# Pallet robot for tight halls: product brief

**Who and why**
Plants that move heavy goods on open-bottomed pallets still use fork trucks for short runs between machines. They want a low-profile automatic guided vehicle that picks a pallet off the floor by itself, carries it and sets it down again, in aisles too tight for a truck.

**The load**
- Up to 1,500 kg; its centre lies up to 100 mm from the pallet's middle, in any direction.
- Timber pallets 1,100 x 1,100 mm with three runners, 90 mm wide, and no bottom boards. The two openings are 95 mm high and 415 mm wide.
- In travel the runners ride at most 190 mm above the floor, so that tall stacks pass our doors.
- Raising a pallet from the floor to travel height: 15 s at most.

**The vehicle**
- At most 1,750 mm long, 1,400 mm wide and 700 mm high.
- Turns on the spot within a circle of 2.2 m.
- At most 550 kg, as it shares a goods lift with its load.
- At least 1 m/s with full load.

**Duty and surroundings**
- 48 V; 8 hours of running on a charge.
- Docks by itself at our 48 V, 40 A station, whose two contacts press from the side.
- Dry indoor hall. The concrete is out of flat by up to 3 mm under the vehicle, and slope changes by up to 4%.
- People walk beside it: ISO 3691-4 applies.

**Volume, cost, making**
- 200 a year.
- A middle-priced machine: cost matters, but a stopped line costs the customer more.
- We are a builder of industrial vehicles with our own welding, sheet metal, machining, printing and assembly. Regular suppliers cast, forge, mould, extrude, cut gears, harden and coat.

---

**A load that starts lower than any body fits**

The openings are 95 mm high. No body with wheels, motors and a battery for 1,500 kg goes in there, so something slim must enter first and lift.

A counterbalanced fork loses at once. The load's centre would lie about 650 mm beyond the nearest wheels: 1,500 x 0.65 = 975 kg m. A robot of 550 kg would need its own weight 1.8 m behind those wheels, and it may be only 1.75 m long. A pallet-truck layout carries the load on rollers near the fork tips, but then it turns about those rollers. With the head some 1.5 m away, that is a circle of 3 m, against 2.2 m allowed.

So I split the job. Two forks run out of the body, stand on the floor under the pallet and lift it there. The body backs underneath and takes the runners on its deck. It never has to balance the load, and it travels on proper wheels with the pallet over its own footprint.

That fixes the plan: an E, with two legs 266 mm wide, a spine of 220 and two slots of 224 for forks of 184. The deck is at 170 mm. A pallet on it has its boards at 170 + 95 = 265, so the forks rise to 290 and leave 25 mm to back under. On the deck the pallet's front edge lies at X 370 and the robot's rear end at X -795. The forks must travel 1,165 mm to clear it; I give them 1,180.

**Two hundred millimetres of lift out of an 82 mm fork**

Swinging parallel arms, as in a pallet truck, need half the links. With 260 mm arms they would also drag the load 140 mm lengthwise over this stroke. Scissors lift straight, so each fork gets two, driven by one 25 x 10 ball screw lying in its base.

The hard moment is contact, at a top height of 95. The arms then rise only 36 mm over 257.5 mm, so the screw needs 7.15 times the load. Half the payload is 7.36 kN: 52.6 kN over both nuts, or about 58 with friction and the fork's own top. A 750 W servo through 40:1 gives 2.39 x 40 x 0.94 = 90 N m, hence 2π x 90 x 0.9 / 0.01 = 51 kN continuous. I allow 96 kN at peak, and the demand drops fast as the arms rise. With the load 100 mm to one side, one fork takes 73%, which asks for about 85 kN.

If both nuts pushed the same way, all of that would end in one bearing. Right- and left-hand threads push them apart, and only the difference remains. The scissors' middles are 652 mm apart, so an off-centre load leaves up to about 25 kN. Two 81104 roller thrust bearings in a block at the tip take it, one each way; 53 / 25 gives a static safety of 2.1. Shims behind the block bring both scissors to one height.

The reducer sits above the screw, and a pair of 24-tooth gears brings the drive down. Their side load is 103 N m / 24 mm / cos 20° = 4.6 kN, while the reducer's shaft allows 3 kN. The milled aluminium gear housing therefore carries a needle bearing at the shaft's end.

Arms and pivot blocks are tempered 42CrMo4 and the pins are case-hardened 16MnCr5. The arms' upper rollers run on strips of 450 HB steel, as plain plate would dent. Each fork stands on four polyamide rollers of 50 mm. In the last of the closing stroke the fork's heel lands on the carriage and draws these rollers 12 mm off the floor for travel.

**Reaching out**

A carriage joins both forks and runs on four combined rollers in channels on the legs' inner walls. Chains could pull it, but each side would need a tensioner and they would stretch unequally. I use two racks, with both pinions on one cross shaft so that the forks stay square. A 400 W servo through 30:1 gives 1.27 x 30 x 0.9 / 0.032 = 1.07 kN. Rolling a loaded pair of forks at 3% resistance takes about 0.5 kN.

**Seven feet on a floor that is not flat**

A stiff welded frame on stiff wheels would rock on a diagonal. In each leg I put two arms on one 25 mm pin, one with the drive wheel and one with the front caster, and a die spring between them, 90 mm from the pin. At 110 mm it would act (110 / 90)² = 1.5 times as stiffly, and with the forks on the floor a rear caster of the empty robot would lift at about 2.4 mm. With a 2 mm shim it is fitted 10 mm short: 10 x 272 = 2.72 kN, which carries the empty robot clear of a polyurethane buffer. Under load the arms sink a little further than on the stiffer spring, and the buffer joins in. Together they give 1.1 kN/mm at the pin. A floor 3 mm out shifts at most 3 x 1.1 / 2 = 1.65 kN, about half of it at the wheel, so a drive wheel under a centred load keeps about 2 of its 2.9 kN.

The rear casters are bolted to the frame. The spine would be a 1,457 mm cantilever under the pallet's middle runner, so it gets a caster of its own. That one is rated 900 kg, more than the whole rear row's 8.3 kN under a centred load, because a high spot shifts load on to it. With the load 100 mm aft the row takes 14.7 x 0.1 / 0.86 = 1.7 kN more, 10 kN in all, against the caster's 8.8. How much of that a 3 mm high spot puts on it must be worked out before release; if it is over 8.8, a stronger caster must go in.

Each drive wheel has a 750 W servo and a 20:1 hub reducer: 150 rpm on a 150 mm tyre is 1.18 m/s. Torque is 45 N m, or 1.2 kN of push for both. Two tonnes at 2% rolling resistance on a 4% slope need 1.18 kN.

**What 200 a year pays for**

No mould, die or casting pattern earns its cost at this number. The frame is laser-cut and bent S355, mostly 6 mm, with tabs that locate the long walls in the base plate. Seats that must line up are reamed after welding. Covers are flat or simply bent sheet. Pockets and pinion guards are printed. Motors, reducers, screws, racks, bearings, casters, battery and safety devices are bought.

**Power, eyes and leads**

The 48 V, 40 Ah battery lies in the spine under a lid. The upright head holds most of the electronics, panel, lidar and charging contacts; the drives for lift and reach ride on the carriage. Scanners hang in all four corners, with safety edges under the skirts and foam bumpers on the fork tips. Leads to the carriage run in an energy chain beside the spine, of which the model has only the brackets yet; those to the fork tips run in steel conduits. A lockable isolator is reached from outside, even with a pallet on.

**Building and servicing it**

The coated frame gets its rockers from below. Forks are built on the bench and hung in the carriage. The spine's front deck goes on before the carriage slides in from the open end; battery, lid, racks and end stops follow. Skirts, leg decks and head close it. The stop bars take M12 lifting eyes, so the robot can be hoisted, set on stands under its frame and a rocker dropped to change a tyre. Nobody reaches under it while it hangs. Pivot and top pins have puller threads.

**Check against the brief**

- Payload 1,500 kg, up to 100 mm off: to be load-tested. By the sums it is within drive and bearings, but the margins are thin: 85 of 96 kN in the drive, 50 of 71 kN static in the worst nut, and about 3.1 of 3.9 kN on a fork's floor roller, which an uneven floor can raise. The steel isn't in those sums: with 50 kN on a nut, each trunnion of its crosshead bends at 25,000 x 23.7 / 1,534 = 386 MPa beside the roller. Fatigue there, in the arms and in the welds has still to be calculated.
- Pallet openings: met, fork 82 mm high in 95 and 184 wide in 415.
- Runners at 170 mm, 190 allowed: met.
- Raising: met. The nuts move 140 mm at 12.5 mm/s, 11 s of the 15.
- Size 1,607 x 1,240 x 605 mm over stop button, edges and lidar, within 1,750 x 1,400 x 700: met. Turning circle 1.91 m, within 2.2: met.
- Mass: to be weighed. The specification says 450 kg; a rougher sum by groups comes nearer 495, or 516 with twice the battery.
- Speed 1.18 m/s, at least 1 asked: met.
- 8 hours: missed if it drives loaded throughout. 1.92 kWh allows an average of 240 W, of which the electronics take about 100. Two tonnes at 2% resistance and 1 m/s take another 392 W, so a charge lasts 1,920 / 492 = 3.9 h at best. Before release the battery must grow to suit the real duty, at worst beyond 492 x 8 = 3.9 kWh, as the drives' losses and the lifting come on top. The 3.9 kWh alone are twice the cells and 21 kg more, and what the spine can't hold must go between the ribs of the legs. The model still has the 40 Ah battery. How much of the 8 hours is driving, and how much of that with a load?
- Charging station: to be tested at docking.
- Floor 3 mm out: loaded, to be tested; under a centred load the drive wheels keep their grip by the sum above, but the sums for a load 100 mm off, theirs and the spine caster's, are still to be done. Empty, with the forks on the floor, to be tested too: I estimate that a rear caster lifts at about 2.4 x 1.5 = 3.6 mm. Slope change of 4%: 2.3° against 2.5° of free swing when empty. Loaded, the arms sink and may lean on their rubber stops: to be tested.
- ISO 3691-4: to be assessed. The scanners leave a wedge unseen between them, up to about 520 mm deep at the sides. Edges and bumpers guard it, and the robot must creep at 0.1 m/s from rest, which costs time at every start.
- Cost: not costed. Sixteen machined arms are the price of lifting straight.

design.py (build123d, millimetres) builds the pieces and their assembly, and ends with product, the parts list, where each made piece names the folder of its shop programs. Its other words: bodies: what moves as one, the first standing still; joins: how the copies of a body hold; joints: a tree, each at 0 in the pose drawn; stops: copies that meet at the end of a range; loops: pins that close a linkage; couples: gears, screws, belts and cables; followers: pushed along until they touch; rolls: how it runs on the floor; springs: their two ends; cables: drawn only; order: each copy with the way it comes from, and how far; show: about six seconds of the product at work; along: threaded on before the wire is fixed; bends: pressed aside as the other moves; carries: the load of its use; yearly: how many are made in a year; spec: the ratings, loads, sizes and flows of such a product; drives: what moves each axis; tools: tool points with their payload. Part 1 of 6:

FILE: design.py
"""Low-profile pallet AGV for 1,500 kg: an E-shaped body, with a scissor fork in each of its two slots.

X runs toward the head, Y to the robot's left, Z up."""
import math

from build123d import *


FORE, AFT, LEFT, RIGHT, UP, DOWN = (1, 0, 0), (-1, 0, 0), (0, 1, 0), (0, -1, 0), (0, 0, 1), (0, 0, -1)
SIDES = (1, -1)
PITCH = {3: 0.5, 4: 0.7, 5: 0.8, 6: 1, 8: 1.25, 10: 1.5, 12: 1.75}
CLEAR = {3: 3.4, 4: 4.5, 5: 5.5, 6: 6.6, 8: 9, 10: 11}
CHAMFER, LEAD_IN, WASHER_T = 1, 0.6, 1.6

# Body
END_X, SIDE_Y, CORNER_R = 775, 600, 110
DECK, DECK_T, SKIN, SEAM_GAP = 170, 4, 2, 0.5
SKIRT_LOW, SEAM = 45, 172  # the seams lie this far from each corner
NOTCH, NOTCH_TOP = 140, 82  # the scanners' notches
NOTCH_WALL, NOTCH_WALL_W, NOTCH_TAB, NOTCH_PLAY = 17, 190, (14, 120, 22), 3  # the wall across a notch stands this far behind the scanner's screws
EDGE_DEPTH, EDGE_H, EDGE_NOSE = 22, 14, 6  # the safety edge under the skirts
LIGHT_Z, LIGHT_H, LENS_W = 135, 10, 18
SLOT_EDGE, SPINE_Y = 334, 110
HATCH = (-20, 220, -50, 50)  # opening over the battery's handle
CORNER_X, CORNER_Y = END_X - CORNER_R, SIDE_Y - CORNER_R
SKIN_ROWS, SKIRT_SCREWS_X = (60, 140), (-580, -290, 0, 290, 580)  # screws of the skirts
SKIN_SCREW = SEAM - 16  # from the corner

# Frame
CLEARANCE, PLATE, PLATE_BEND = 30, 6, 10
FLOOR, FRAME_TOP = CLEARANCE + PLATE, DECK - DECK_T
WALL_X = END_X - SKIN - PLATE  # inner face of the end walls
TAB, TAB_PLAY, TABS_X = 40, 0.2, (-600, -280, 280, 600)  # the six long walls stand in slots of the base plate
KERB_W, EDGE_LEAD, EDGE_LEAD_Y = 10, 10, 40  # the kerbs back the safety edge round the corners; its leads pass under the end walls
LEG_Y, OUTER_Y, SPINE_WALL_Y = 342, SIDE_Y - SKIN, 68
FLANGE, SPINE_FLANGE, FLANGE_SCREW = 36, 40, 24
LEG_IN, LEG_OUT = LEG_Y + PLATE, OUTER_Y - PLATE
LEG_MID, LEG_ROOM, FLANGE_ROOM = (LEG_IN + LEG_OUT) / 2, LEG_OUT - LEG_IN, OUTER_Y - LEG_Y - 2 * FLANGE
BEAM_X = 690
BEAM_RIB_Y, BEAM_RIB_T = SPINE_WALL_Y + PLATE / 2, 12  # the ribs take the spine's moment into the beam's box
BULKHEAD_SLANT = 1185  # X + Y along a bulkhead's slanted wing, behind the scanner
SPINE_MID, SPINE_LEN = (BEAM_X - WALL_X) / 2, BEAM_X + WALL_X
DECK_SCREWS_X = (-575, -345, -115, 115, 345, 575)
TYRE_WAY = (80, 148)  # the outer wall's flange is cut away over the tyre, this wide and down to this height
SPINE_LID_END, SPINE_LID_SCREWS, SPINE_FRONT_SCREWS = 420, (-690, -420, 0, 420), (490, 690)  # the screws from the spine's middle
SPINE_SCREWS_X = sorted({s * x for s in SIDES for x in (*SPINE_LID_SCREWS, *SPINE_FRONT_SCREWS)})  # one wall serves both sides
RIBS_X, SPINE_RIBS_X = (-440, -130), (-680, -420)
LOOM_Y, LOOM_Z, RIB_HOLE_D = 372, 132, 28  # where the looms run in the legs
BEAM_WINDOW, RIB_WINDOW, BEAM_SLOT = (80, 50, 15), (40, 38, 8), (26, 126, 6)  # cable ways: two sides and the corners' radius
BEAM_WINDOW_Z, RIB_WINDOW_X, BEAM_SLOT_X = 100, 730, 748
BEAM_HOLE_D, BEAM_HOLES = 26, [(BEAM_SLOT_X, y) for y in (122, 188)]  # outside the ribs the box is twisted, so its cable ways are round and small
FRONT_SCREWS_Y, CAP_SCREW_Y = (-400, -140, 140, 400), 381
LENS_SCREWS = [(100 * math.cos(math.radians(a)), 100 * math.sin(math.radians(a))) for a in (15, 75)]
SHELF_T, SHELF_BACK = 4, 50  # the shelf runs on this far behind the notch's ends, over the bulkhead
SHELF_LOW = LIGHT_Z - SHELF_T
SCANNER_AT, SCANNER_SCREW, SCANNER_THREAD, PLUG_D, PLUG_DEPTH = 52, 28, 12, 12, 6
SHELF_HOLE_D = PLUG_D + 4  # a nylon bush lines it, and passes the scanner's plug
SCANNER_W, SCANNER_H, SCANNER_EYE = 80, 86, -7  # a safety scanner's case, 80 x 80 x 86; its eye lies behind its screws, as far out as the cover allows
SCANNER_HOOD = (70, 52, 39)  # its conical window, which is all that stands in the notch: two diameters and the height
SCANNER_SCREWS = [(SCANNER_AT + s * SCANNER_SCREW / math.sqrt(2), SCANNER_AT - s * SCANNER_SCREW / math.sqrt(2)) for s in SIDES]
CORNERS = [Location((sx * CORNER_X, sy * CORNER_Y, 0), (0, 0, turn)) for sx, sy, turn in ((1, 1, 0), (-1, 1, 90), (-1, -1, 180), (1, -1, 270))]

# Running gear
WHEEL_D, WHEEL_W, RIM_D, WHEEL_RATIO = 150, 60, 126, 20
AXLE_Z = WHEEL_D / 2
ROCKER_Y, ROCKER_T, ROCKER_TAIL, ROCKER_END = 508, 15, -86, 504  # ROCKER_Y: the arm's outer face
CASTER_ARM_R, CASTER_NOSE, ARM_GAP = 35, 142, ROCKER_Y - ROCKER_T - LEG_MID  # rocker arm and caster arm stand this far to either side of the leg's middle
ROCKER_SWING, ROCKER_LIMIT, ROCKER_SHOULDER = 2.5, 3, 12  # enough for a change of slope of 5%; at the limit steel shoulders relieve the buffers
PIVOT_X, PIVOT_D = 260, 25  # 115 ahead of the body's weight when the forks stand on the floor, so that the rear casters stay loaded
BOSS_D, BOSS_L, BOSS_RELIEF = 50, 28, (26.5, 10)  # drill and reamer run out in the relief, short of the wall
BOSS_BORE, BOSS_SCREW = PIVOT_D + 0.03, (BOSS_RELIEF[1] + BOSS_L) / 2
HUB_D, HUB_L, HUB_SEAT, HUB_PLAY = 45, 90, 28, 0.1  # each arm has its own hub on the pin
ROCKER_PIN_L, ROCKER_STOPS_X, STOP_BAR = OUTER_Y - LEG_IN - 1, (-70, 440), (50, 12)
DRUM_D, DRUM_FLANGE_D, DRUM_FROM, DRUM_FLANGE_T, RIM_WEB, RIM_PCD = 84, 116, 14, 10, 46, 102
RIM_BORE, RIM_RECESS, RING_D, RING_BORE, RING_L = DRUM_D + 0.05, DRUM_FLANGE_D + 1, 76, 70.02, ROCKER_T - 0.4
HUB_SCREWS = [(s * 50 * math.cos(math.radians(a)), 50 * math.sin(math.radians(a))) for s in SIDES for a in (-22, 0, 22)]
RIM_SCREWS = [(RIM_PCD / 2 * math.cos(k * math.pi / 4), RIM_PCD / 2 * math.sin(k * math.pi / 4)) for k in range(8)]
CASTER_X, CASTER_TRAIL, CASTER_PLATE_T, PAD_T, PAD_L = 580, 25, 6, 10, 110
CASTER_D, CASTER_H, REAR_CASTER_D, REAR_CASTER_H = 75, 105, 125, 155  # with the rated load it starts over a step of 4, and rolls over one of 10
SPINE_CASTER_X, SPINE_CASTER_TRAIL = -570, 18  # it carries the pallet's middle runner, and swivels between the spine's walls
CASTER_SCREWS = [(sx * 40, sy * 48) for sx in SIDES for sy in SIDES]
BUFFER_D, BUFFER_H, BUFFER_STUD = 20, 15, 8
SPRING_X, SPRING_Z, SPRING_HOLE, SPRING_PLAY = 350, 65, 32, 0.6  # a die spring between the two arms carries the empty robot, and keeps every wheel on an uneven floor
SPRING_FREE, SPRING_FITTED, SPRING_SHIM_T = 51, 43, 2  # fitted: with its shim, from seat to seat
SPRING_SEAT, UPPER_SEAT_T, LOWER_SEAT_T, SEAT_TAIL, SEAT_HOLE = (170, 42), 15, 12, 20, 20
SPRING_SCREW, SPRING_THREAD, SPRING_HEAD = (16, 60), (12, 18, 9.6, 4), (24, 10)  # ISO 7379: shoulder; thread and its neck; head. It guides the spring and ends the rebound
LOAD_BUFFER, LOAD_BUFFER_STUD, LOAD_BUFFER_X, SPRING_SWING = (32, 40), (8, 10), 480, 2.5  # it stands clear of the upper seat until a load comes on, and then helps the spring
REBOUND = math.degrees((SPRING_SCREW[1] - SPRING_FITTED - LOWER_SEAT_T) / (SPRING_X + SPRING_HEAD[0] / 2 - PIVOT_X))

# Servo motors: flange, length with brake and encoder, pilot, bolt circle, screw, shaft, shaft length
MOTOR_750 = (80, 133, 70, 90, 6, 19, 35)
MOTOR_400 = (60, 118, 50, 70, 5, 14, 30)
MOTOR_FLANGE_T, PLUG_H, PLUG_FROM, MOTOR_KEY = 8, 16, 28, {19: 6, 14: 5}

# Reach: the carriage's box and the upright motor stand in the open
REACH, REACH_RATIO = 1180, 30
MODULE, PINION_TEETH, RACK_PITCHES, BACKLASH = 2, 32, 198, 0.2
SHAFT_X, SHAFT_Z, SHAFT_D, SHAFT_HALF, SHAFT_SEAT = 439, 186, 20, 332, 23
PINION_HUB, PINION_W, GEAR_HUB_D, HUB_FILLET, CROSS_PIN_D = 10, 12, 36, 0.8, 5
PINION_Y, PINION_R = SHAFT_HALF - PINION_HUB - PINION_W, MODULE * PINION_TEETH / 2
RACK, RACK_X = 20, SHAFT_X - 93 * math.pi * MODULE  # its middle is a whole number of pitches from the pinion
RACK_DROP, RACK_HOLE = 0.1, 8  # the rack is set to the pinion by its wide holes
RACK_Z, RACK_SCREW_H = SHAFT_Z - PINION_R + MODULE - RACK - RACK_DROP, 8
RACK_SCREWS = (-540, -270, 0, 270, 540)
GUIDE_Z, GUIDE_H, GUIDE_W, GUIDE_ROLLER_D, GUIDE_BOLT_D = 97.5, 65, 30, 52.5, 30
GUIDE_PLAY = GUIDE_H - 2 * PLATE - GUIDE_ROLLER_D
GUIDE_ROLLERS = [(490, GUIDE_Z - GUIDE_PLAY / 2), (650, GUIDE_Z + GUIDE_PLAY / 2)]  # each lies on the flange that the hanging forks press it to
END_STOP = (35, 20, 50)
END_STOP_SCREWS = [(END_STOP[0] / 2 - WALL_X, GUIDE_Z + s * 14) for s in SIDES]
HOME_SWITCH, HOME_SWITCH_L, HOME_SWITCH_PITCH, SWITCH_GAP = (665, 100), 60, 1, 2  # the carriage passes its face
BOX_X0, BOX_X1, BOX_LOW, BOX_TOP, BOX_BEND = 472, 675, 176, 400, 6
CARRIAGE_T, CARRIAGE_LOW, NOSE_X, NOSE_TOP, HORN_W = 10, 76, 394, 215, 16
BOX_SEAM = 507
BAND_SCREWS, BOX_SCREWS = ([(x, z) for x in row for z in (200, 370)] for row in ((490,), (524, 645)))
TOW_X, TOW_Z, TOW_T, TOW_SHELF, CHAIN_Y = 596, 118, 3, 24, 92
CHAIN_BRACKET, CHAIN_FLOOR, CHAIN_SCREWS, CHAIN_BRACKETS_X = (40, 30, 22), 4, [(s * 12, 0) for s in SIDES], (55, 660)
PINION_GUARD_SCREWS = [(NOSE_X + HORN_W / 2, z) for z in (222, 246)]
REACH_BOX, REACH_NECK, REACH_PIN_Y = 60, 126, 43
TORQUE_Z, TORQUE_BUSH, TORQUE_SLEEVE = 113, (22, 14), 10  # the reducer hangs on the shaft, and one screw in rubber takes its torque
TORQUE_GAP = BOX_X0 - SHAFT_X - REACH_BOX / 2
ANTENNA, LEAD_HOLE, LOOM_HOLE, LEAD_WINDOW = (60, 370), (-72, 329), (642, 128), (632, 298)
LEAD_HOLE_D, LOOM_HOLE_D, WINDOW, LINING = 34, 40, (54, 108, 15), 2

# Forks, at the heights of a closed fork that stands on the floor
FORK_Y, FORK_W, FORK_TIP, FORK_END = 215, 184, -760, 386
FORK_LOW, FORK_HIGH, FORK_STOP, FORK_DRAWN = 82, 290, 294, 265  # it rolls into a pallet's opening of 95 at FORK_LOW, with its heel on the carriage
FLOAT, FLOAT_DIP, FLOAT_RIDE = 12, 10, 7  # closed, it hangs this far off the floor; it follows a dip, and can ride up further on a ramp
TIP_BEND_X, TIP_L, TIP_ANGLE, TIP_R = -702, 60, 20, 10  # the top's nose is bent down, and leads in under the pallet's boards
TIP_T, TIP_TOP, TIP_WINDOW = 6, 41, (72, 14, 5)  # the plate that closes the channel
BUMPER, BUMPER_RAIL, BUMPER_TAPER, BUMPER_NOSE, BUMPER_SCREW, BUMPER_EYE = 35, 6, 20, 8, 55, 12  # it reaches as far aft as the safety edges
CLOSED, TOP_T, HEEL_X, HEEL_H, HEEL_LIP = FORK_LOW - FLOAT, 6, 374, 200, 36
HEEL_NOTCH = (84, 22)  # the lip is two ears, which pass the reach drive on either side
BASE_T, BASE_BEND, BASE_LOW, BASE_TOP, BASE_X0, BASE_X1 = 5, 7.5, 6, 55, FORK_TIP + TIP_T, 600
BASE_FLOOR, TIP_Z = BASE_LOW + BASE_T, (BASE_LOW + TIP_TOP) / 2
SCREW_Z, SCREW_D, SCREW_LEAD, JOURNAL_D, LIFT_RATIO = 37, 25, 10, 20, 40
ARM, ARM_T, ARM_RADII, TOP_PIN_Z, PIN_D, TOP_PIN_D = 260, 14, (21, 21, 15), 48, 25, 20  # arms and lugs are faced to their thickness
ARM_BOSS, ARM_BOSS_L, ARM_BOSS_R = 10, 90, 3  # the inner arm is this much thicker round its centre bush, which the arms' offset tilts
PIVOTS_X = {1: 300, -1: -610}  # fixed pivots of the heel's and the tip's scissor
INNER_ARM_Y, OUTER_ARM_Y, RIB_Y, RIB_T, LUG_T = 46.2, 61.3, 74, 8, 18  # mid-planes, from the fork's middle
BUSH_D, BUSH_FLANGE, TOP_BUSH_D, THRUST_WASHER = 28, (35, 1.5), 22, (42, 1)
ARM_BUSH_L, CENTRE_BUSH_L, TOP_BUSH_L = 15, 25, 12
SHIM = (35, 1)  # at each fixed pivot; 0.1 to 2.2 are fitted, to leave 0.2 of play in the welded channel
PIN_SINK, PIN_FILLET, JOURNAL_PLAY, CLIP_PLAY = 1.5, 0.5, 0.02, 0.1  # the pins' heads are countersunk
CENTRE_PIN_L, CENTRE_PIN_PRESS, CENTRE_CLIP = 45, 0.06, (23.9, 1.2, 4.4)  # groove, thickness and lugs of the circlip, DIN 471
CENTRE_GROOVE = OUTER_ARM_Y - INNER_ARM_Y + ARM_T + ARM_BOSS + BUSH_FLANGE[1]
PIVOT_PIN_L, PIVOT_PIN_PRESS, PIVOT_GROOVE = 37.5, 0.04, (23, 10, 3)  # a set screw stands in the groove, where the seat bears least: floor, start and width
TOP_PIN_L, TOP_PIN_SEAT, TOP_PIN_PRESS, TOP_CLIP, LUG_GAP = 37, 16, 0.03, (15.2, 1, 3.7), 0.5
TOP_GROOVE = ARM_T + LUG_GAP + LUG_T + CLIP_PLAY
PIVOT_PULLER, TOP_PULLER, TOP_PULLER_WAY = (10, 14), (8, 28), (9, 16)  # threads for a puller, in the pins' unhardened seats: size and depth
LUG_L, LUG_Z = 50, (-18, CLOSED - TOP_T - TOP_PIN_Z)
INNER_ARM_HOLES, OUTER_ARM_HOLES = [(BUSH_D, CHAMFER), (BUSH_D, CHAMFER), (TOP_BUSH_D, LEAD_IN)], [(BUSH_D, CHAMFER), (PIN_D, PIN_SINK), (8, 0)]
TRACK_ROLLER_D, TRACK_W = 19, 19.4
TRACK = (180, 12, CLOSED - TOP_T - TOP_PIN_Z - TRACK_ROLLER_D / 2)  # a strip of 450 HB, on which an arm's roller presses with 1,100 MPa at most
TRACK_AT, TRACK_Y, TRACK_SCREW, TRACK_PLAY = 186, 76, 83, 0.5  # its middle, from the fixed pivot; the roller never reaches its screws
PIVOT_BLOCK, PIVOT_BLOCK_BEVEL = (60, 16, BASE_TOP - BASE_FLOOR), 30
PIVOT_SEAT_L, PIVOT_SCREW_Y = BASE_T + PIVOT_BLOCK[1], BASE_T - PIVOT_GROOVE[1] - PIVOT_GROOVE[2] / 2
CROSSHEAD, CROSSHEAD_NECK, TRUNNION_FROM = (60, 48, 50), (43, 43), 44  # the neck's length and width
TRUNNION_D, TRUNNION_SHOULDER, TRUNNION_FILLETS = 25.01, (30, 1), (0.5, 1)  # the roller's seat is k5 to m5
NUT_D, NUT_L, NUT_PILOT, NUT_FLANGE, NUT_PCD = 40, 85, 8, 12, 51  # DIN 69051
NUT_SCREWS = [(sy * NUT_PCD / math.sqrt(8), sz * NUT_PCD / math.sqrt(8)) for sy in SIDES for sz in SIDES]
BLOCK, BLOCK_X, BLOCK_BORE, BLOCK_RELIEF = (50, 65, 51), 372, 27, (32, 16)
AXLES_X = {1: BLOCK_X, -1: -680}  # the floor rollers' axles end on the heel's screw block and the tip's thrust block
BLOCK_SCREWS = [(sx * 17, sy * 26) for sx in SIDES for sy in SIDES]
SCREW_BEARING, CROSSHEAD_BEARING = (20, 42, 12), (25, 52, 15)  # 6004 and 6205
GEAR_BEARING, END_BEARING = (25, 32, 20), (25, 32, 12)  # HK2520 on the screw, and HK2512 on the end of the reducer's shaft
GEAR_RACE_L, END_RACE_L = 38.5, 12.5  # their hardened inner rings, which are pressed on to the ball bearing and to the gear
END_FLOAT = 1  # both ball bearings float endwise in their seats, and take no thrust
THRUST_BEARING, THRUST_RACE_T, THRUST_SPACER, THRUST_NUT = (20, 35, 10), 2.75, (27, 2), (32, 10)  # two 81104 at the tip take the difference of the nuts' forces, one each way
THRUST_BORE, THRUST_WEB, THRUST_WAY, THRUST_THREAD = 35.5, 9, 22, (1, 12)  # the web lies between them; pitch and length of the screw's M20
THRUST_PLATE_T, THRUST_PLATE_PLAY, THRUST_PLATE_EAR = 12, 0.5, 20  # it leads the thrust into the pivot blocks and the channel's flanges
THRUST_SHIM_T = 1  # 0.5 to 1.5 are fitted, to bring both scissors to one height
THRUST_X = PIVOTS_X[-1] - PIVOT_BLOCK[0] / 2 - THRUST_PLATE_T - THRUST_SHIM_T  # the thrust block's face
THRUST_DEPTH = END_FLOAT / 2 + SCREW_BEARING[2] + THRUST_SPACER[1] + THRUST_BEARING[2]
THRUST_L = THRUST_DEPTH + THRUST_WEB + THRUST_BEARING[2] + END_FLOAT / 2
THRUST_SCREWS = [(sy * 25, sz * (SCREW_Z - TIP_Z)) for sy in SIDES for sz in SIDES]  # the lower ones go in through the tip plate's window
SCREW_TIP = THRUST_X - THRUST_L - THRUST_NUT[1]
TRUNNION_ROOT = CROSSHEAD_NECK[1] / 2 + TRUNNION_SHOULDER[1]
TRUNNION = [(TRUNNION_SHOULDER[0], TRUNNION_ROOT), (TRUNNION_D, TRUNNION_ROOT + CROSSHEAD_BEARING[2]),
            (PIN_D - JOURNAL_PLAY, INNER_ARM_Y + ARM_T / 2 - 0.2)]  # diameter and reach of shoulder, roller seat and journal
NUT_SEAT, SCREW_WAY, TAPPED = (NUT_D + 0.03, NUT_PILOT + 1), SCREW_D + 3, 13
COLLAR, COLLAR_SLIT, COLLAR_SCREW, COLLAR_SEAT = (20, 40, 15), 1, 14.5, 6
ROLLER_D, ROLLER_W, ROLLER_Y, AXLE_D, AXLE_L = 50, 30, 57, 12, 60
AXLE_LUG, AXLE_LUG_R, AXLE_LUG_Y = (32, 8, 28), 15, 37
AXLE_SEAT = AXLE_D - 0.03  # a press fit; the m6 dowel adds 0.01 to 0.02
BEARING_SEAT = (SCREW_BEARING[1] + 0.02, SCREW_BEARING[2] + END_FLOAT)
GEAR_SEAT = (GEAR_BEARING[1] - 0.025, GEAR_BEARING[2])  # N7: the drawn cup is held by its press
GEAR_TEETH, GEAR_W, GEAR_HUB, GEAR_X, GEAR_BORE, KEY_W, KEY_TOP, KEYWAY_TOP = 24, 18, 10, 399, 20.02, 6, 12.5, 12.8
DRIVE_Z = SCREW_Z + MODULE * GEAR_TEETH
TOWER_X, TOWER_T, TOWER_LOW, TOWER_TOP, CHEEK_X, CHEEK_T, CHEEK_Y = 430, 12, 135, 350, 500, 8, 77
FLOAT_ROLLERS = [(560, 125), (560, 325)]
FLOAT_RELIEF, FLOAT_RAMP = 4, (3, 10)  # on the floor the upper roller has this much room each way, so that the fork follows a slope of 2%
CHEEK_GAP, SLIDE_PAD, SLIDE_PADS = 2, (16, 1.9, 6), [(446, 100), (578, 90), (580, 302)]  # the pads keep the fork in line; head, height and stem
LIFT_PILOT, LIFT_BORE, LIFT_NECK = 80, 80.02, (105, 95)  # the motor stands this far along and above the reducer's face
LIFT_SCREWS = [(sy * 100 / math.sqrt(8), sz * 100 / math.sqrt(8)) for sy in SIDES for sz in SIDES]
LIFT_FLANGE, GUARD_WALL, GUARD_SEAT, GUARD_TONGUE = 90, 2.5, 8, 8
HOUSING_ROOM, HOUSING_END, HOUSING_SEAT, HOUSING_SPIGOT = (55, TOWER_X - GEAR_X + 1), 14, 17, (LIFT_PILOT - 0.02, 6)  # the gears' room, the end wall, and the height of the screws' heads
HOUSING_L, HOUSING_FOOT, HOUSING_STEP = HOUSING_ROOM[1] + HOUSING_END, BASE_FLOOR + 3 - DRIVE_Z, MODULE * (GEAR_TEETH + 2) / 2 + 0.5 + SCREW_Z - DRIVE_Z  # the screw's gear slides in under the step
HOUSING_BORE, HOUSING_LIP, HOUSING_CORNER, HOUSING_SINK = END_BEARING[1] - 0.04, 28, 8, 11  # R7, for a drawn cup in aluminium, which lies between the lip and the gear
PHOTOCELL_X, SENSOR_SCREW, SENSOR_EYE, SENSOR_BODY = -740, 14, 26, (14, 18, 32)
HEIGHT_SENSOR, SENSOR_HOLE, SENSOR_HOLE_D = (62, 115), (60, 59), 14  # on the motor plate: the sensor looks up at an ear of the heel, and the leads pass the holes
CONDUIT_D, CONDUIT_WALL, CONDUIT_X = 8, 1.5, (-684, 345)
CONDUIT_Y, CONDUIT_Z = (FORK_W - CONDUIT_D) / 2, BASE_TOP + CONDUIT_D / 2
CARRIAGE_Y = CHEEK_Y + CHEEK_T / 2 + CHEEK_GAP + CARRIAGE_T / 2  # mid-plane of a carriage plate, from the fork's middle
BOX_Y = FORK_Y + CARRIAGE_Y + CARRIAGE_T / 2
BAY_Y = FORK_Y - CARRIAGE_Y - CARRIAGE_T / 2


def span(top):
    """Distance between a scissor's feet when the fork's top face stands this high above its rollers' tread."""
    return math.sqrt(ARM**2 - (top - CLOSED + TOP_PIN_Z - SCREW_Z) ** 2)


def under_stop(x, swing):
    """The height, on a rocker at x, that meets the stop bars at this swing."""
    return FRAME_TOP - STOP_BAR[1] - round(abs(x - PIVOT_X) * math.tan(math.radians(swing)), 1)


BUFFER_SEATS = [(x, under_stop(x, ROCKER_SWING) - BUFFER_H) for x in ROCKER_STOPS_X]
HUB_Y = (HUB_L + THRUST_WASHER[1]) / 2 + BUSH_FLANGE[1] + HUB_PLAY  # from the leg's middle
RISE, SPAN = FORK_DRAWN - CLOSED, span(FORK_DRAWN)
COLLAR_FROM = span(FORK_STOP) + TRUNNION_FROM - CROSSHEAD[0]  # the crossheads meet the stop collars this far from the fixed pivots

# Head
HEAD_X, HEAD_Y, HEAD_TOP, SHOULDER, SHOULDER_R = 620, 460, 560, 50, 16
HEAD_LOW, PORTAL_Y, PORTAL_TOP = DECK + SEAM_GAP, 318, 406
PANEL_Y, PANEL_LOW, PANEL_TOP, PANEL_T, PANEL_LAP = 168, 392, 550, 4, 16
PANEL_Z = (PANEL_LOW + PANEL_TOP) / 2
PANEL_SCREWS = [(s * (PANEL_Y + 8), PANEL_Z + t * 62) for s in SIDES for t in SIDES]
DISPLAY, DISPLAY_BODY, SCREEN = (210, 146, 6), (184, 124, 30), (152, 100)
DISPLAY_SCREWS = [(s * 99, t * 50) for s in SIDES for t in SIDES]
STOP_BUTTON, PUSH_BUTTONS, BUTTON_HOLE = (136, 520), [(136, 428), (-136, 428)], 22.3
CAMERA, CAMERA_BODY, CAMERA_SCREW, FRONT_CAMERA_Z, PALLET_CAMERA_Z = (96, 44), (70, 28, 30), 42, 132, 510
LIDAR_X, LIDAR_D, LIDAR_H = 697, 48, 45
LIDAR_SCREWS = [(18 * math.cos(math.radians(a)), 18 * math.sin(math.radians(a))) for a in (60, 180, 300)]
CHARGE_POCKET, CHARGE_AT = (62, 146, 22), (693, 285)
STOP_POCKET, STOP_AT = (60, 62, 26), (696, 235)
SERVICE_POCKET, SERVICE_AT, SERVICE_SPOTS = (100, 124, 28), (697, 425), [(s * 24, 36) for s in SIDES]
ISOLATOR, ISOLATOR_AT, ISOLATOR_NECK, ISOLATOR_HASP = (64, 72, 44), (0, -24), 24, (22, 16, 7)  # the padlock's hole: radius, height and size
ISOLATOR_SOCKETS, ISOLATOR_SHAFT = [(-18, z) for z in (-24, -8, 8, 24)], (8, 7, 10)  # its square, foot and length
ISOLATOR_TOP = ISOLATOR_HASP[1] + 8
POCKET_WALL, POCKET_FLANGE, POCKET_SCREW = PANEL_T, 8, 9
BAR, BAR_X, BAR_DROP, BAR_SCREW = (12, 84, 10), 15, 27, 28
CHARGE_PLATE, CHARGE_PLATE_T, TERMINAL_SLEEVE, RING_TERMINAL = (70, 180), 6, (11, 8), (11, 2, 6.8, 20.5)
HEAD_FRAME_X, HEAD_FRAME_Y, HEAD_FRAME_T, HEAD_FRAME_TOP = 700, 348, 4, 545
FOOT_SCREWS = [(720, y) for y in (-310, -110, 110, 310)]
HOOD_SCREWS = [(s * 370, z) for s in SIDES for z in (220, 480)]
LUG, LUG_SCREWS = 24, [(s * y, z) for s in SIDES for y, z in ((300, 546), (446, 400))]  # the front comes off for service

# Electrics: length, width and height of each case, and Y and Z of its places on the head frame
EAR, EAR_T, SOCKET, SOCKET_PITCH, SOCKET_Z = 12, 3, (14, 13, 6), 18, 18
ON_SIDES, ON_FACE = (False,), (True,)  # where a unit has its sockets
UNITS = {
    "Navigation computer": ((120, 90, 55), [(-265, 470)]),
    "Converter": ((120, 60, 40), [(-265, 350)]),
    "Servo drive": ((120, 76, 32), [(265, 245), (-265, 245)]),
    "Safety controller": ((120, 70, 55), [(265, 375)]),
    "Network switch": ((100, 50, 30), [(265, 495)]),
    "Terminal block": ((100, 40, 40), [(108, 335)]),
    "Contactor": ((46, 50, 56), [(50, 250), (135, 250)]),
    "Main fuse": ((70, 30, 34), [(-70, 240)]),
    "Precharge resistor": ((50, 20, 26), [(265, 188)]),
}
SOUNDER, SOUNDER_AT = (60, 60, 40), (172, 480)
CARRIAGE_DRIVES, CARRIAGE_DRIVE_X = (80, 0, -80), 573
BRANCH_FUSES, BRANCH_FUSES_AT = (80, 40, 34), (44, 300)  # on the carriage's back
JUNCTION, JUNCTION_AT = (60, 36, 26), (-20, 300)  # beside them; it joins the leads of the forks' bumpers
BOARD, BOARD_AT, STANDOFF_H = (120, 70, 1.6), (-80, 330), 10
BOARD_PLUGS = [(14 * k, -20) for k in range(-3, 4)]  # supply, commands, four lights, sounder
BOARD_HOLES = [(x, s * 30) for x in (-55, 0, 55) for s in SIDES]
BATTERY, BATTERY_X, HANDLE_L = (760, 130, 120), 10, 240  # it lifts out behind the carriage
BATTERY_SOCKETS = [(-26, 64), (26, 64), (10, 52), (-10, 52), (0, 76)]  # plus, minus, charge plus, charge minus, CAN
BATTERY_SCREWS = [(sx * (BATTERY[0] / 2 + 12), sy * 45) for sx in SIDES for sy in SIDES]

# The load
PALLET, PALLET_X, RUNNER_W, BOARD_T = 1100, -180, 90, 18
SLAB, WEIGHT, WEIGHTS_AT = (1010, 960, 185), (520, 330, 400), [(-320, -175), (-140, 210)]
RUNNER_FEET, RUNNER_RELIEF, PLINTH, SLAB_EYE = (100, 75), 6, 20, (430, 400)
PALLET_TOP = FORK_DRAWN + BOARD_T

LOW = (Align.CENTER, Align.CENTER, Align.MIN)
HIGH = (Align.CENTER, Align.CENTER, Align.MAX)


def at(x, y, z, axis=UP, x_dir=None):
    """A place whose Z lies along axis."""
    return Plane((x, y, z), x_dir=x_dir, z_dir=axis).location


def area(u0, u1, v0, v1, radius=0, mode=Mode.ADD):
    """A rectangle between limits, in the open sketch."""
    with Locations(((u0 + u1) / 2, (v0 + v1) / 2)):
        if radius:
            RectangleRounded(abs(u1 - u0), abs(v1 - v0), radius, mode=mode)
        else:
            Rectangle(abs(u1 - u0), abs(v1 - v0), mode=mode)


def circles(spots, d, mode=Mode.SUBTRACT):
    """Round holes in the open sketch."""
    with Locations(*spots):
        Circle(d / 2, mode=mode)


def round_bar(d, z0, z1, spots=((0, 0),), mode=Mode.ADD):
    """Cylinders along Z, in the open part."""
    with Locations(*[(x, y, z0) for x, y in spots]):
        Cylinder(d / 2, z1 - z0, align=LOW, mode=mode)


def drill(spots, way, d, depth, point=False):
    """Holes from spots along way, in the open part; a blind one ends in the drill's point."""
    with Locations(*[at(*spot, way) for spot in spots]):
        Cylinder(d / 2, depth, align=LOW, mode=Mode.SUBTRACT)
        if point:
            with Locations((0, 0, depth)):
                Cone(d / 2, 0, d / 2 / math.tan(math.radians(59)), align=LOW, mode=Mode.SUBTRACT)


def lead_in(spots, way, d, size=LEAD_IN):
    """Chamfers the mouths of bores."""
    with Locations(*[at(*spot, way) for spot in spots]):
        Cone(d / 2 + size, d / 2 - size, 2 * size, align=LOW, mode=Mode.SUBTRACT)


def tap(spots, way, d, depth):
    """Blind tapped holes, their cores drilled three pitches deeper."""
    drill(spots, way, d, depth)
    drill(spots, way, round(d - PITCH[d], 1), depth + 3 * PITCH[d], point=True)


def countersink(spots, way, d, depth):
    """Holes for ISO 10642 screws."""
    drill(spots, way, CLEAR[d], depth)
    with Locations(*[at(*spot, way) for spot in spots]):
        Cone(1.12 * d, 0, 1.12 * d, align=LOW, mode=Mode.SUBTRACT)


def nearest(sketch, *spots):
    """The sketch's corners that lie at these spots."""
    return [sketch.vertices().sort_by_distance((*spot, 0))[0] for spot in spots]


def rim_at(builder, d, z):
    """The part's round edge of this diameter at this height."""
    return builder.edges().filter_by(GeomType.CIRCLE).filter_by(lambda e: abs(2 * e.radius - d) + abs(e.arc_center.Z - z) < 0.01)


def bent(path, t, radius):
    """Section of a sheet of thickness t whose middle follows path, with that inside radius at each bend."""
    points = [Vector(*p) for p in path]
    ways = [(b - a).normalized() for a, b in zip(points, points[1:])]
    normals = [Vector(-w.Y, w.X) for w in ways]
    mitres = [normals[0], *((a + b) / (1 + a.dot(b)) for a, b in zip(normals, normals[1:])), normals[-1]]
    left, right = ([tuple(p + m * (s * t / 2))[:2] for p, m in zip(points, mitres)] for s in SIDES)
    with BuildSketch() as section:
        Polygon(*right, *reversed(left), align=None)
        for k, (a, b) in enumerate(zip(ways, ways[1:]), 1):
            inside, outside = (left, right) if a.cross(b).Z > 0 else (right, left)
            fillet(nearest(section, outside[k]), radius + t)
            fillet(nearest(section, inside[k]), radius)
    return section.sketch


def bolt_square(motor):
    """A servo motor's four screws."""
    half = motor[3] / math.sqrt(8)
    return [(sx * half, sy * half) for sx in SIDES for sy in SIDES]


def ears(size):
    """The two screws of an electrical unit, from its middle."""
    return [(s * (size[0] + EAR) / 2, 0) for s in SIDES]


def sockets(size, on_face=False):
    """The sockets of an electrical unit, each with its Z outward: a row on its face, or a row on each long side."""
    length, width, height = size
    count = int(length // 20)
    row = [(k - (count - 1) / 2) * SOCKET_PITCH for k in range(count)]
    if on_face:
        return [at(u, 11 - width / 2, height - SOCKET[2], UP, FORE) for u in row]
    return [at(u, s * (width / 2 - SOCKET[2]), SOCKET_Z, (0, s, 0), FORE) for s in (-1, 1) for u in row]


def pocket_screws(size):
    """The two screws of a pocket, from its middle."""
    return [(0, s * (size[1] / 2 + POCKET_SCREW)) for s in SIDES]


def spine_screws(row):
    """The screws of one of the spine's decks."""
    return [(SPINE_MID + x, s * (SPINE_WALL_Y + FLANGE_SCREW)) for s in SIDES for x in row]


# ---------------------------------------------------------------- frame


def make_base_plate():
    with BuildPart() as plate:
        with BuildSketch():
            RectangleRounded(2 * (END_X - SKIN), 2 * OUTER_Y, CORNER_R - SKIN)
            for s in SIDES:
                area(-END_X, BEAM_X, s * SPINE_Y, s * LEG_Y, mode=Mode.SUBTRACT)  # fork slot
                area(ROCKER_TAIL - 9, PIVOT_X + 35, s * (LEG_IN + 6), s * (LEG_OUT - 6), 10, Mode.SUBTRACT)  # the rocker goes in from below
                area(0, CASTER_X + 80, s * (LEG_MID - 80), s * (LEG_MID + 80), 30, Mode.SUBTRACT)
                area(-CASTER_X - 96, -CASTER_X + 96, s * (LEG_MID - 96), s * (LEG_MID + 96), 50, Mode.SUBTRACT)
                area(RIBS_X[0] + 30, RIBS_X[1] - 30, s * (LEG_MID - 80), s * (LEG_MID + 80), 30, Mode.SUBTRACT)
                with Locations(*[(middle + x, s * (y + PLATE / 2)) for middle, y in ((0, LEG_Y), (0, LEG_OUT), (SPINE_MID, SPINE_WALL_Y)) for x in TABS_X]):
                    Rectangle(TAB + TAB_PLAY, PLATE + TAB_PLAY, mode=Mode.SUBTRACT)
            area(SPINE_CASTER_X - SPINE_WALL_Y, SPINE_CASTER_X + SPINE_WALL_Y, -SPINE_WALL_Y, SPINE_WALL_Y, 50, Mode.SUBTRACT)
            circles([(BATTERY_X + x, y) for x, y in BATTERY_SCREWS], 6)
            circles([(x + dx, CHAIN_Y) for x in CHAIN_BRACKETS_X for dx, _ in CHAIN_SCREWS], 3)
        extrude(amount=PLATE)
    return plate.part


def flanged_wall(length, flange):
    """A wall of the frame, its outer face on Y = 0 and its flange toward +Y."""
    middle = FRAME_TOP - PLATE / 2
    with BuildPart() as wall:
        extrude(Plane.YZ * bent([(PLATE / 2, FLOOR), (PLATE / 2, middle), (flange, middle)], PLATE, PLATE_BEND), amount=length / 2, both=True)
        with Locations(*[(x, PLATE / 2, CLEARANCE) for x in TABS_X]):
            Box(TAB, PLATE, PLATE, align=LOW)
    return wall.part


def make_left_leg_wall():
    with BuildPart() as wall:
        add(flanged_wall(2 * WALL_X, FLANGE))
        drill([(x, FLANGE_SCREW, FRAME_TOP) for x in DECK_SCREWS_X], DOWN, 5, PLATE)
        drill([(RACK_X + x, 0, RACK_Z + RACK_SCREW_H) for x in RACK_SCREWS], LEFT, RACK_HOLE, PLATE)
        drill([(x, 0, z) for x, z in END_STOP_SCREWS], LEFT, CLEAR[6], PLATE)
    return wall.part


def make_right_leg_wall():
    return mirror(make_left_leg_wall(), Plane.XZ)


def make_right_outer_wall():
    with BuildPart() as wall:
        add(flanged_wall(2 * (END_X - NOTCH), FLANGE))
        with BuildSketch(Plane.XZ):
            area(RIBS_X[0] + 30, RIBS_X[1] - 30, 78, 122, 20)  # hand holes
            area(PIVOT_X + 70, CASTER_X - 70, 78, 122, 20)
            circles([(PIVOT_X, AXLE_Z)], PIVOT_D + 1, Mode.ADD)
            circles([(s * RIM_PCD / 2, AXLE_Z) for s in SIDES], 20, Mode.ADD)  # a key reaches the rim's screws
            area(-TYRE_WAY[0] / 2, TYRE_WAY[0] / 2, TYRE_WAY[1], 2 * DECK)
        extrude(amount=-FLANGE, mode=Mode.SUBTRACT)
        drill([(x, FLANGE_SCREW, FRAME_TOP) for x in DECK_SCREWS_X], DOWN, 5, PLATE)
        drill([(x, 0, z) for x in (*SKIRT_SCREWS_X, END_X - SKIN_SCREW, SKIN_SCREW - END_X) for z in SKIN_ROWS], LEFT, 5, PLATE)
        drill([(RACK_X + x, 0, RACK_Z + RACK_SCREW_H) for x in RACK_SCREWS[1:]], LEFT, 12, PLATE)  # a driver reaches the rack's screws
    return wall.part


def make_left_outer_wall():
    return mirror(make_right_outer_wall(), Plane.XZ)


def make_spine_wall():
    with BuildPart() as wall:
        add(flanged_wall(SPINE_LEN, SPINE_FLANGE))
        drill([(x, FLANGE_SCREW, FRAME_TOP) for x in SPINE_SCREWS_X], DOWN, 5, PLATE)
        drill([(SPINE_MID - HOME_SWITCH[0], 0, HOME_SWITCH[1])], LEFT, 12, PLATE)
    return wall.part


def make_cross_beam():
    """The web of the box that joins spine and legs; the box's corner is square, so that the spine's flanges butt on its top."""
    with BuildPart() as beam:
        with BuildSketch(Plane.YZ):
            area(-LEG_Y, LEG_Y, FLOOR, FRAME_TOP - PLATE)
            with Locations((0, BEAM_WINDOW_Z)):  # battery leads
                RectangleRounded(*BEAM_WINDOW, mode=Mode.SUBTRACT)
            area(CHAIN_Y - 15, CHAIN_Y + 15, FLOOR - 10, FLOOR + 24, 6, Mode.SUBTRACT)  # the carriage's loom
            circles([(s * (BOX_Y - CARRIAGE_T / 2), GUIDE_Z) for s in SIDES], 6)
        extrude(amount=PLATE)
    return beam.part


def make_beam_top():
    with BuildPart() as top:
        with BuildSketch():
            area(0, WALL_X - BEAM_X, -LEG_Y, LEG_Y)
            with Locations((BEAM_SLOT_X - BEAM_X, 0)):
                RectangleRounded(*BEAM_SLOT, mode=Mode.SUBTRACT)
            circles([(x - BEAM_X, y) for x, y in BEAM_HOLES], BEAM_HOLE_D)
            circles([(x - BEAM_X, y) for x, y in FOOT_SCREWS], 6)
        extrude(amount=-PLATE)
    return top.part


def make_beam_rib():
    """About its window."""
    with BuildPart() as rib:
        with BuildSketch(Plane.XZ):
            area(BEAM_X + PLATE - RIB_WINDOW_X, WALL_X - RIB_WINDOW_X, FLOOR - BEAM_WINDOW_Z, FRAME_TOP - PLATE - BEAM_WINDOW_Z)
            RectangleRounded(*RIB_WINDOW, mode=Mode.SUBTRACT)
        extrude(amount=BEAM_RIB_T / 2, both=True)
    return rib.part


def make_leg_bulkhead():
    """It carries the beam's web on across the leg, under the corner shelf; about the web's middle and the leg wall."""
    x, reach = BEAM_X + PLATE / 2, LEG_ROOM - PLATE / math.sqrt(8)
    knee = BULKHEAD_SLANT - x - LEG_IN
    with BuildPart() as bulkhead:
        extrude(bent([(0, 0), (0, knee), (knee - reach, reach)], PLATE, PLATE_BEND), amount=(SHELF_LOW - FLOOR) / 2, both=True)
    return bulkhead.part


def edge_lead_ways(places):
    """Notches in the foot of an end wall, in the open sketch."""
    with Locations(*[(y, FLOOR) for y in places]):
        RectangleRounded(EDGE_LEAD, 2 * (CLEARANCE + EDGE_H - FLOOR), 3, mode=Mode.SUBTRACT)

def make_front_wall():
    with BuildPart() as wall:
        with BuildSketch(Plane.YZ):
            area(NOTCH - SIDE_Y, SIDE_Y - NOTCH, FLOOR, FRAME_TOP)
            with Locations((0, FRONT_CAMERA_Z)):
                RectangleRounded(CAMERA_BODY[0] + 1, CAMERA_BODY[1] + 1, 3, mode=Mode.SUBTRACT)
            circles([(s * CAMERA_SCREW, FRONT_CAMERA_Z) for s in SIDES], 3)
            circles([(y, z) for y in (*FRONT_SCREWS_Y, SIDE_Y - SKIN_SCREW, SKIN_SCREW - SIDE_Y) for z in SKIN_ROWS], 5)
            edge_lead_ways([s * EDGE_LEAD_Y for s in SIDES])
        extrude(amount=PLATE)
    return wall.part


def make_leg_end():
    with BuildPart() as end:
        with BuildSketch(Plane.YZ):
            area(0, SIDE_Y - NOTCH - LEG_Y, FLOOR, FRAME_TOP)
            circles([(y - LEG_Y, z) for y in (CAP_SCREW_Y, SIDE_Y - SKIN_SCREW) for z in SKIN_ROWS], 5)
        extrude(amount=PLATE / 2, both=True)
    return end.part


def make_spine_end():
    with BuildPart() as end:
        with BuildSketch(Plane.YZ):
            area(-SPINE_WALL_Y - PLATE, SPINE_WALL_Y + PLATE, FLOOR, FRAME_TOP)
            area(-SPINE_Y, SPINE_Y, FLOOR, FLOOR + 2 * PLATE)  # it backs the safety edge
            edge_lead_ways([0])
        extrude(amount=PLATE)
    return end.part


def make_spine_rib():
    with BuildPart() as rib:
        with BuildSketch(Plane.YZ):
            area(-SPINE_WALL_Y, SPINE_WALL_Y, FLOOR, FRAME_TOP)
            circles([(0, (FLOOR + FRAME_TOP) / 2)], 80)
        extrude(amount=PLATE / 2, both=True)
    return rib.part


def make_leg_rib():
    with BuildPart() as rib:
        with BuildSketch(Plane.YZ):
            area(-LEG_ROOM / 2, LEG_ROOM / 2, FLOOR, FRAME_TOP)
            for s in SIDES:  # under the walls' flanges
                area(s * (LEG_ROOM / 2 - FLANGE + PLATE - 1), s * LEG_ROOM, FRAME_TOP - PLATE - PLATE_BEND, DECK, mode=Mode.SUBTRACT)
            circles([(s * (LEG_MID - LOOM_Y), LOOM_Z) for s in SIDES], RIB_HOLE_D)
            area(-65, 65, FLOOR + 25, FRAME_TOP - 35, 20, Mode.SUBTRACT)
        extrude(amount=PLATE / 2, both=True)
    return rib.part


def make_stop_bar():
    """It also takes a lifting eye M12, with the deck off."""
    with BuildPart() as bar:
        with BuildSketch():
            Rectangle(STOP_BAR[0], FLANGE_ROOM)
            circles([(0, 0)], 12)
        extrude(amount=-STOP_BAR[1])
    return bar.part


def caster_pad(width):
    with BuildPart() as pad:
        with BuildSketch():
            Rectangle(PAD_L, width)
            circles(CASTER_SCREWS, 10)
        extrude(amount=PAD_T)
    return pad.part


def make_rear_caster_pad():
    return caster_pad(FLANGE_ROOM)


def make_spine_caster_pad():
    return caster_pad(2 * SPINE_WALL_Y)


def make_corner_shelf():
    edge, wall, reach = CORNER_R - SKIN - 0.5, CORNER_R - SKIN - PLATE, CORNER_R - NOTCH
    with BuildPart() as shelf:
        with BuildSketch() as outline:
            Polygon((edge, edge), (reach, edge), (reach, wall), (reach - SHELF_BACK, wall), (wall, reach - SHELF_BACK), (wall, reach), (edge, reach), align=None)
            fillet(nearest(outline, (edge, edge)), edge)
            circles(LENS_SCREWS, 4)
            circles(SCANNER_SCREWS, CLEAR[4])
            circles([(SCANNER_AT, SCANNER_AT)], SHELF_HOLE_D)
        extrude(amount=-SHELF_T)
    return shelf.part


def make_corner_kerb():
    """About the centre of its curve; the scanner goes in over it."""
    edge, end = CORNER_R - SKIN, CORNER_R - NOTCH
    with BuildPart() as kerb:
        with BuildSketch() as outline:
            area(end, edge, end, edge)
            area(end, edge - KERB_W, end, edge - KERB_W, mode=Mode.SUBTRACT)
            for radius in (edge, edge - KERB_W):
                fillet(nearest(outline, (radius, radius)), radius)
        extrude(amount=PLATE)
    return kerb.part


def make_guide_channel():
    with BuildPart() as channel:
        with BuildSketch(Plane.YZ):
            area(-GUIDE_W, 0, -GUIDE_H / 2, GUIDE_H / 2)
            area(-GUIDE_W, -PLATE, PLATE - GUIDE_H / 2, GUIDE_H / 2 - PLATE, mode=Mode.SUBTRACT)
        extrude(amount=SPINE_LEN / 2, both=True)
        drill([(x - SPINE_MID, 0, z - GUIDE_Z) for x, z in END_STOP_SCREWS], RIGHT, CLEAR[6], PLATE)
    return channel.part


def make_pivot_boss():
    """Its face on Z = 0 is welded to the wall."""
    with BuildPart() as boss:
        Cylinder(BOSS_D / 2, BOSS_L, align=LOW)
        chamfer(boss.edges().group_by(Axis.Z)[-1], CHAMFER)
        Hole(BOSS_BORE / 2)
        drill([(0, 0, 0)], UP, *BOSS_RELIEF)
        lead_in([(0, 0, BOSS_RELIEF[1])], UP, BOSS_BORE, (BOSS_RELIEF[0] - BOSS_BORE) / 2)
        lead_in([(0, 0, BOSS_L)], DOWN, BOSS_BORE)
        drill([(BOSS_D / 2, 0, BOSS_SCREW)], AFT, 6, BOSS_D / 2)
    return boss.part


def make_end_stop():
    length, width, height = END_STOP
    with BuildPart() as stop:
        Box(length, width, height)
        drill([(0, width / 2, z - GUIDE_Z) for _, z in END_STOP_SCREWS], RIGHT, 6, width)
        tap([(length / 2, -0.5, 0)], AFT, 6, 11)
    return stop.part


# ---------------------------------------------------------------- running gear


def make_rocker_arm():
    """About the drive wheel's axle."""
    low, chin, seats = -50, SPRING_Z + SPRING_FITTED - 8 - AXLE_Z, [(x, z - AXLE_Z) for x, z in BUFFER_SEATS]
    (_, rear), (stop, front) = seats
    corners = [(ROCKER_TAIL, low), (PIVOT_X + 30, low), (ROCKER_END, chin), (ROCKER_END, front), (stop - 40, front), (0, rear), (ROCKER_TAIL, rear)]
    with BuildPart() as arm:
        with BuildSketch(Plane.XZ) as outline:
            Polygon(*corners, align=None)
            fillet(nearest(outline, corners[0]), 20)
            fillet(nearest(outline, *corners[2:4], corners[-1]), 5)
            fillet(nearest(outline, corners[1]), 40)
            for (x, z), way in zip(seats, SIDES):
                shoulder = x + way * (STOP_BAR[0] - ROCKER_SHOULDER) / 2
                area(shoulder - ROCKER_SHOULDER / 2, shoulder + ROCKER_SHOULDER / 2, z - 5, under_stop(shoulder, ROCKER_LIMIT) - AXLE_Z, 2)
            circles([(0, 0)], RING_D + 0.3)
            circles(bolt_square(MOTOR_750), 6)
            circles(HUB_SCREWS, CLEAR[6])
            circles([(PIVOT_X, 0)], HUB_D + 0.4)
        extrude(amount=ROCKER_T / 2, both=True)
        tap([(x, 0, z) for x, z in seats], DOWN, 6, 11)
    return arm.part


def make_caster_arm():
    """About the rocker's pin; its nose lies on the front caster's pad."""
    nose, pad, chin = CASTER_NOSE - AXLE_Z, CASTER_H + PAD_T - AXLE_Z, ROCKER_END - PIVOT_X
    root, end = CASTER_X - PAD_L / 2 - PIVOT_X, CASTER_X + PAD_L / 2 - PIVOT_X
    corners = [(0, -CASTER_ARM_R), (chin, -CASTER_ARM_R), (root - 10, pad), (end, pad), (end, pad + 16), (root, nose), (0, CASTER_ARM_R)]
    with BuildPart() as arm:
        with BuildSketch(Plane.XZ) as outline:
            Polygon(*corners, align=None)
            fillet(nearest(outline, *corners[1:3]), 10)
            fillet(nearest(outline, corners[5]), 40)
            Circle(CASTER_ARM_R)
            circles([(0, 0)], HUB_D + 0.4)
        extrude(amount=ROCKER_T / 2, both=True)
    return arm.part


def spring_seat(t, *holes):
    """About the spring's axis; its edge on +Y is welded to an arm. Each hole is a place along X and a size."""
    length, width = SPRING_SEAT
    with BuildPart() as seat:
        with BuildSketch():
            area(-SEAT_TAIL, length - SEAT_TAIL, ARM_GAP - width, ARM_GAP)
            for x, d in holes:
                circles([(x, 0)], d)
        extrude(amount=t / 2, both=True)
    return seat.part


def make_upper_spring_seat():
    return spring_seat(UPPER_SEAT_T, (0, SPRING_THREAD[0]))


def make_lower_spring_seat():
    return spring_seat(LOWER_SEAT_T, (0, SEAT_HOLE), (LOAD_BUFFER_X - SPRING_X, LOAD_BUFFER_STUD[0]))


def make_spring_shim():
    """It lies round the spring's screw, between the spring and the upper seat."""
    with BuildPart() as shim:
        with BuildSketch():
            Circle(SPRING_HOLE / 2)
            circles([(0, 0)], SPRING_SCREW[0] + SPRING_PLAY)
        extrude(amount=SPRING_SHIM_T)
    return shim.part


def make_rocker_hub():
    with BuildPart() as hub:
        with BuildSketch(Plane.XZ) as section:
            area(HUB_SEAT / 2, HUB_D / 2, -HUB_L / 2, HUB_L / 2)
            chamfer(nearest(section, *[(d / 2, s * HUB_L / 2) for d in (HUB_SEAT, HUB_D) for s in SIDES]), CHAMFER)
        revolve(axis=Axis.Z)
    return hub.part


def make_centring_ring():
    """It lies in the rocker arm and takes the pilots of motor and reducer."""
    with BuildPart() as ring:
        round_bar(RING_D, 0, RING_L)
        chamfer(ring.edges().group_by(Axis.Z)[-1], LEAD_IN)
        Hole(RING_BORE / 2)
        lead_in([(0, 0, 0)], UP, RING_BORE)
        lead_in([(0, 0, RING_L)], DOWN, RING_BORE)
    return ring.part


def make_front_caster_pad():
    return caster_pad(126)


def make_rocker_pin():
    with BuildPart() as pin:
        round_bar(PIVOT_D, 0, ROCKER_PIN_L)
        chamfer(pin.edges().filter_by(GeomType.CIRCLE), CHAMFER)
        tap([(0, 0, ROCKER_PIN_L)], DOWN, 8, 16)  # for a puller
    return pin.part


def make_wheel_rim():
    with BuildPart() as rim:
        with BuildSketch(Plane.XZ) as section:
            area(RIM_BORE / 2, RIM_D / 2, 0, WHEEL_W)
            area(0, RIM_RECESS / 2, 0, DRUM_FLANGE_T, mode=Mode.SUBTRACT)
            area(0, RIM_RECESS / 2, RIM_WEB, WHEEL_W, mode=Mode.SUBTRACT)
            chamfer(nearest(section, (RIM_D / 2, 0), (RIM_D / 2, WHEEL_W), (RIM_BORE / 2, DRUM_FLANGE_T)), CHAMFER)
        revolve(axis=Axis.Z)
        drill([(x, y, RIM_WEB) for x, y in RIM_SCREWS], DOWN, CLEAR[6], RIM_WEB - DRUM_FLANGE_T)
    return rim.part


# ---------------------------------------------------------------- carriage


def float_slot(z, relief):
    """A float roller's slot about X = 0, wider by relief each way where the roller stands when the fork is on the floor."""
    half, low, high = TRACK_W / 2, z - FLOAT_DIP - TRACK_ROLLER_D / 2, z + FLOAT + FLOAT_RIDE + TRACK_ROLLER_D / 2
    ramp = [(half + relief, z + FLOAT_RAMP[0]), (half, z + FLOAT_RAMP[1])] if relief else []
    flank = [(half + relief, low), *ramp, (half, high)]
    with BuildSketch() as slot:
        Polygon(*flank, *[(-x, y) for x, y in reversed(flank)], align=None)
        ends = slot.vertices().group_by(Axis.Y)
        fillet(ends[0] + ends[-1], 9)
    return slot.sketch


def carriage_plate():
    """What the four plates share: the nose, the horn on which a closed fork's heel lands, and the slots in which it floats."""
    horn = FORK_LOW + HEEL_H - TOP_T
    back, front, top = BOX_X0 + PLATE, BOX_X1 - PLATE, BOX_TOP - 10
    play = (TRACK_W - TRACK_ROLLER_D) / 2  # the fork hangs level with its rollers on their loaded flanks
    slots = [Pos(x - way * play, 0) * float_slot(z, relief) for (x, z), way, relief in zip(FLOAT_ROLLERS, SIDES, (0, FLOAT_RELIEF))]
    with BuildSketch() as outline:
        Polygon((NOSE_X, CARRIAGE_LOW), (BOX_X1, CARRIAGE_LOW), (BOX_X1, BOX_LOW), (front, BOX_LOW), (front, top), (back, top), (back, NOSE_TOP),
                (NOSE_X + HORN_W, NOSE_TOP), (NOSE_X + HORN_W, horn), (NOSE_X, horn), align=None)
        fillet(nearest(outline, (NOSE_X + HORN_W, NOSE_TOP), (NOSE_X, CARRIAGE_LOW)), 10)
        add(slots, mode=Mode.SUBTRACT)
    return outline.sketch
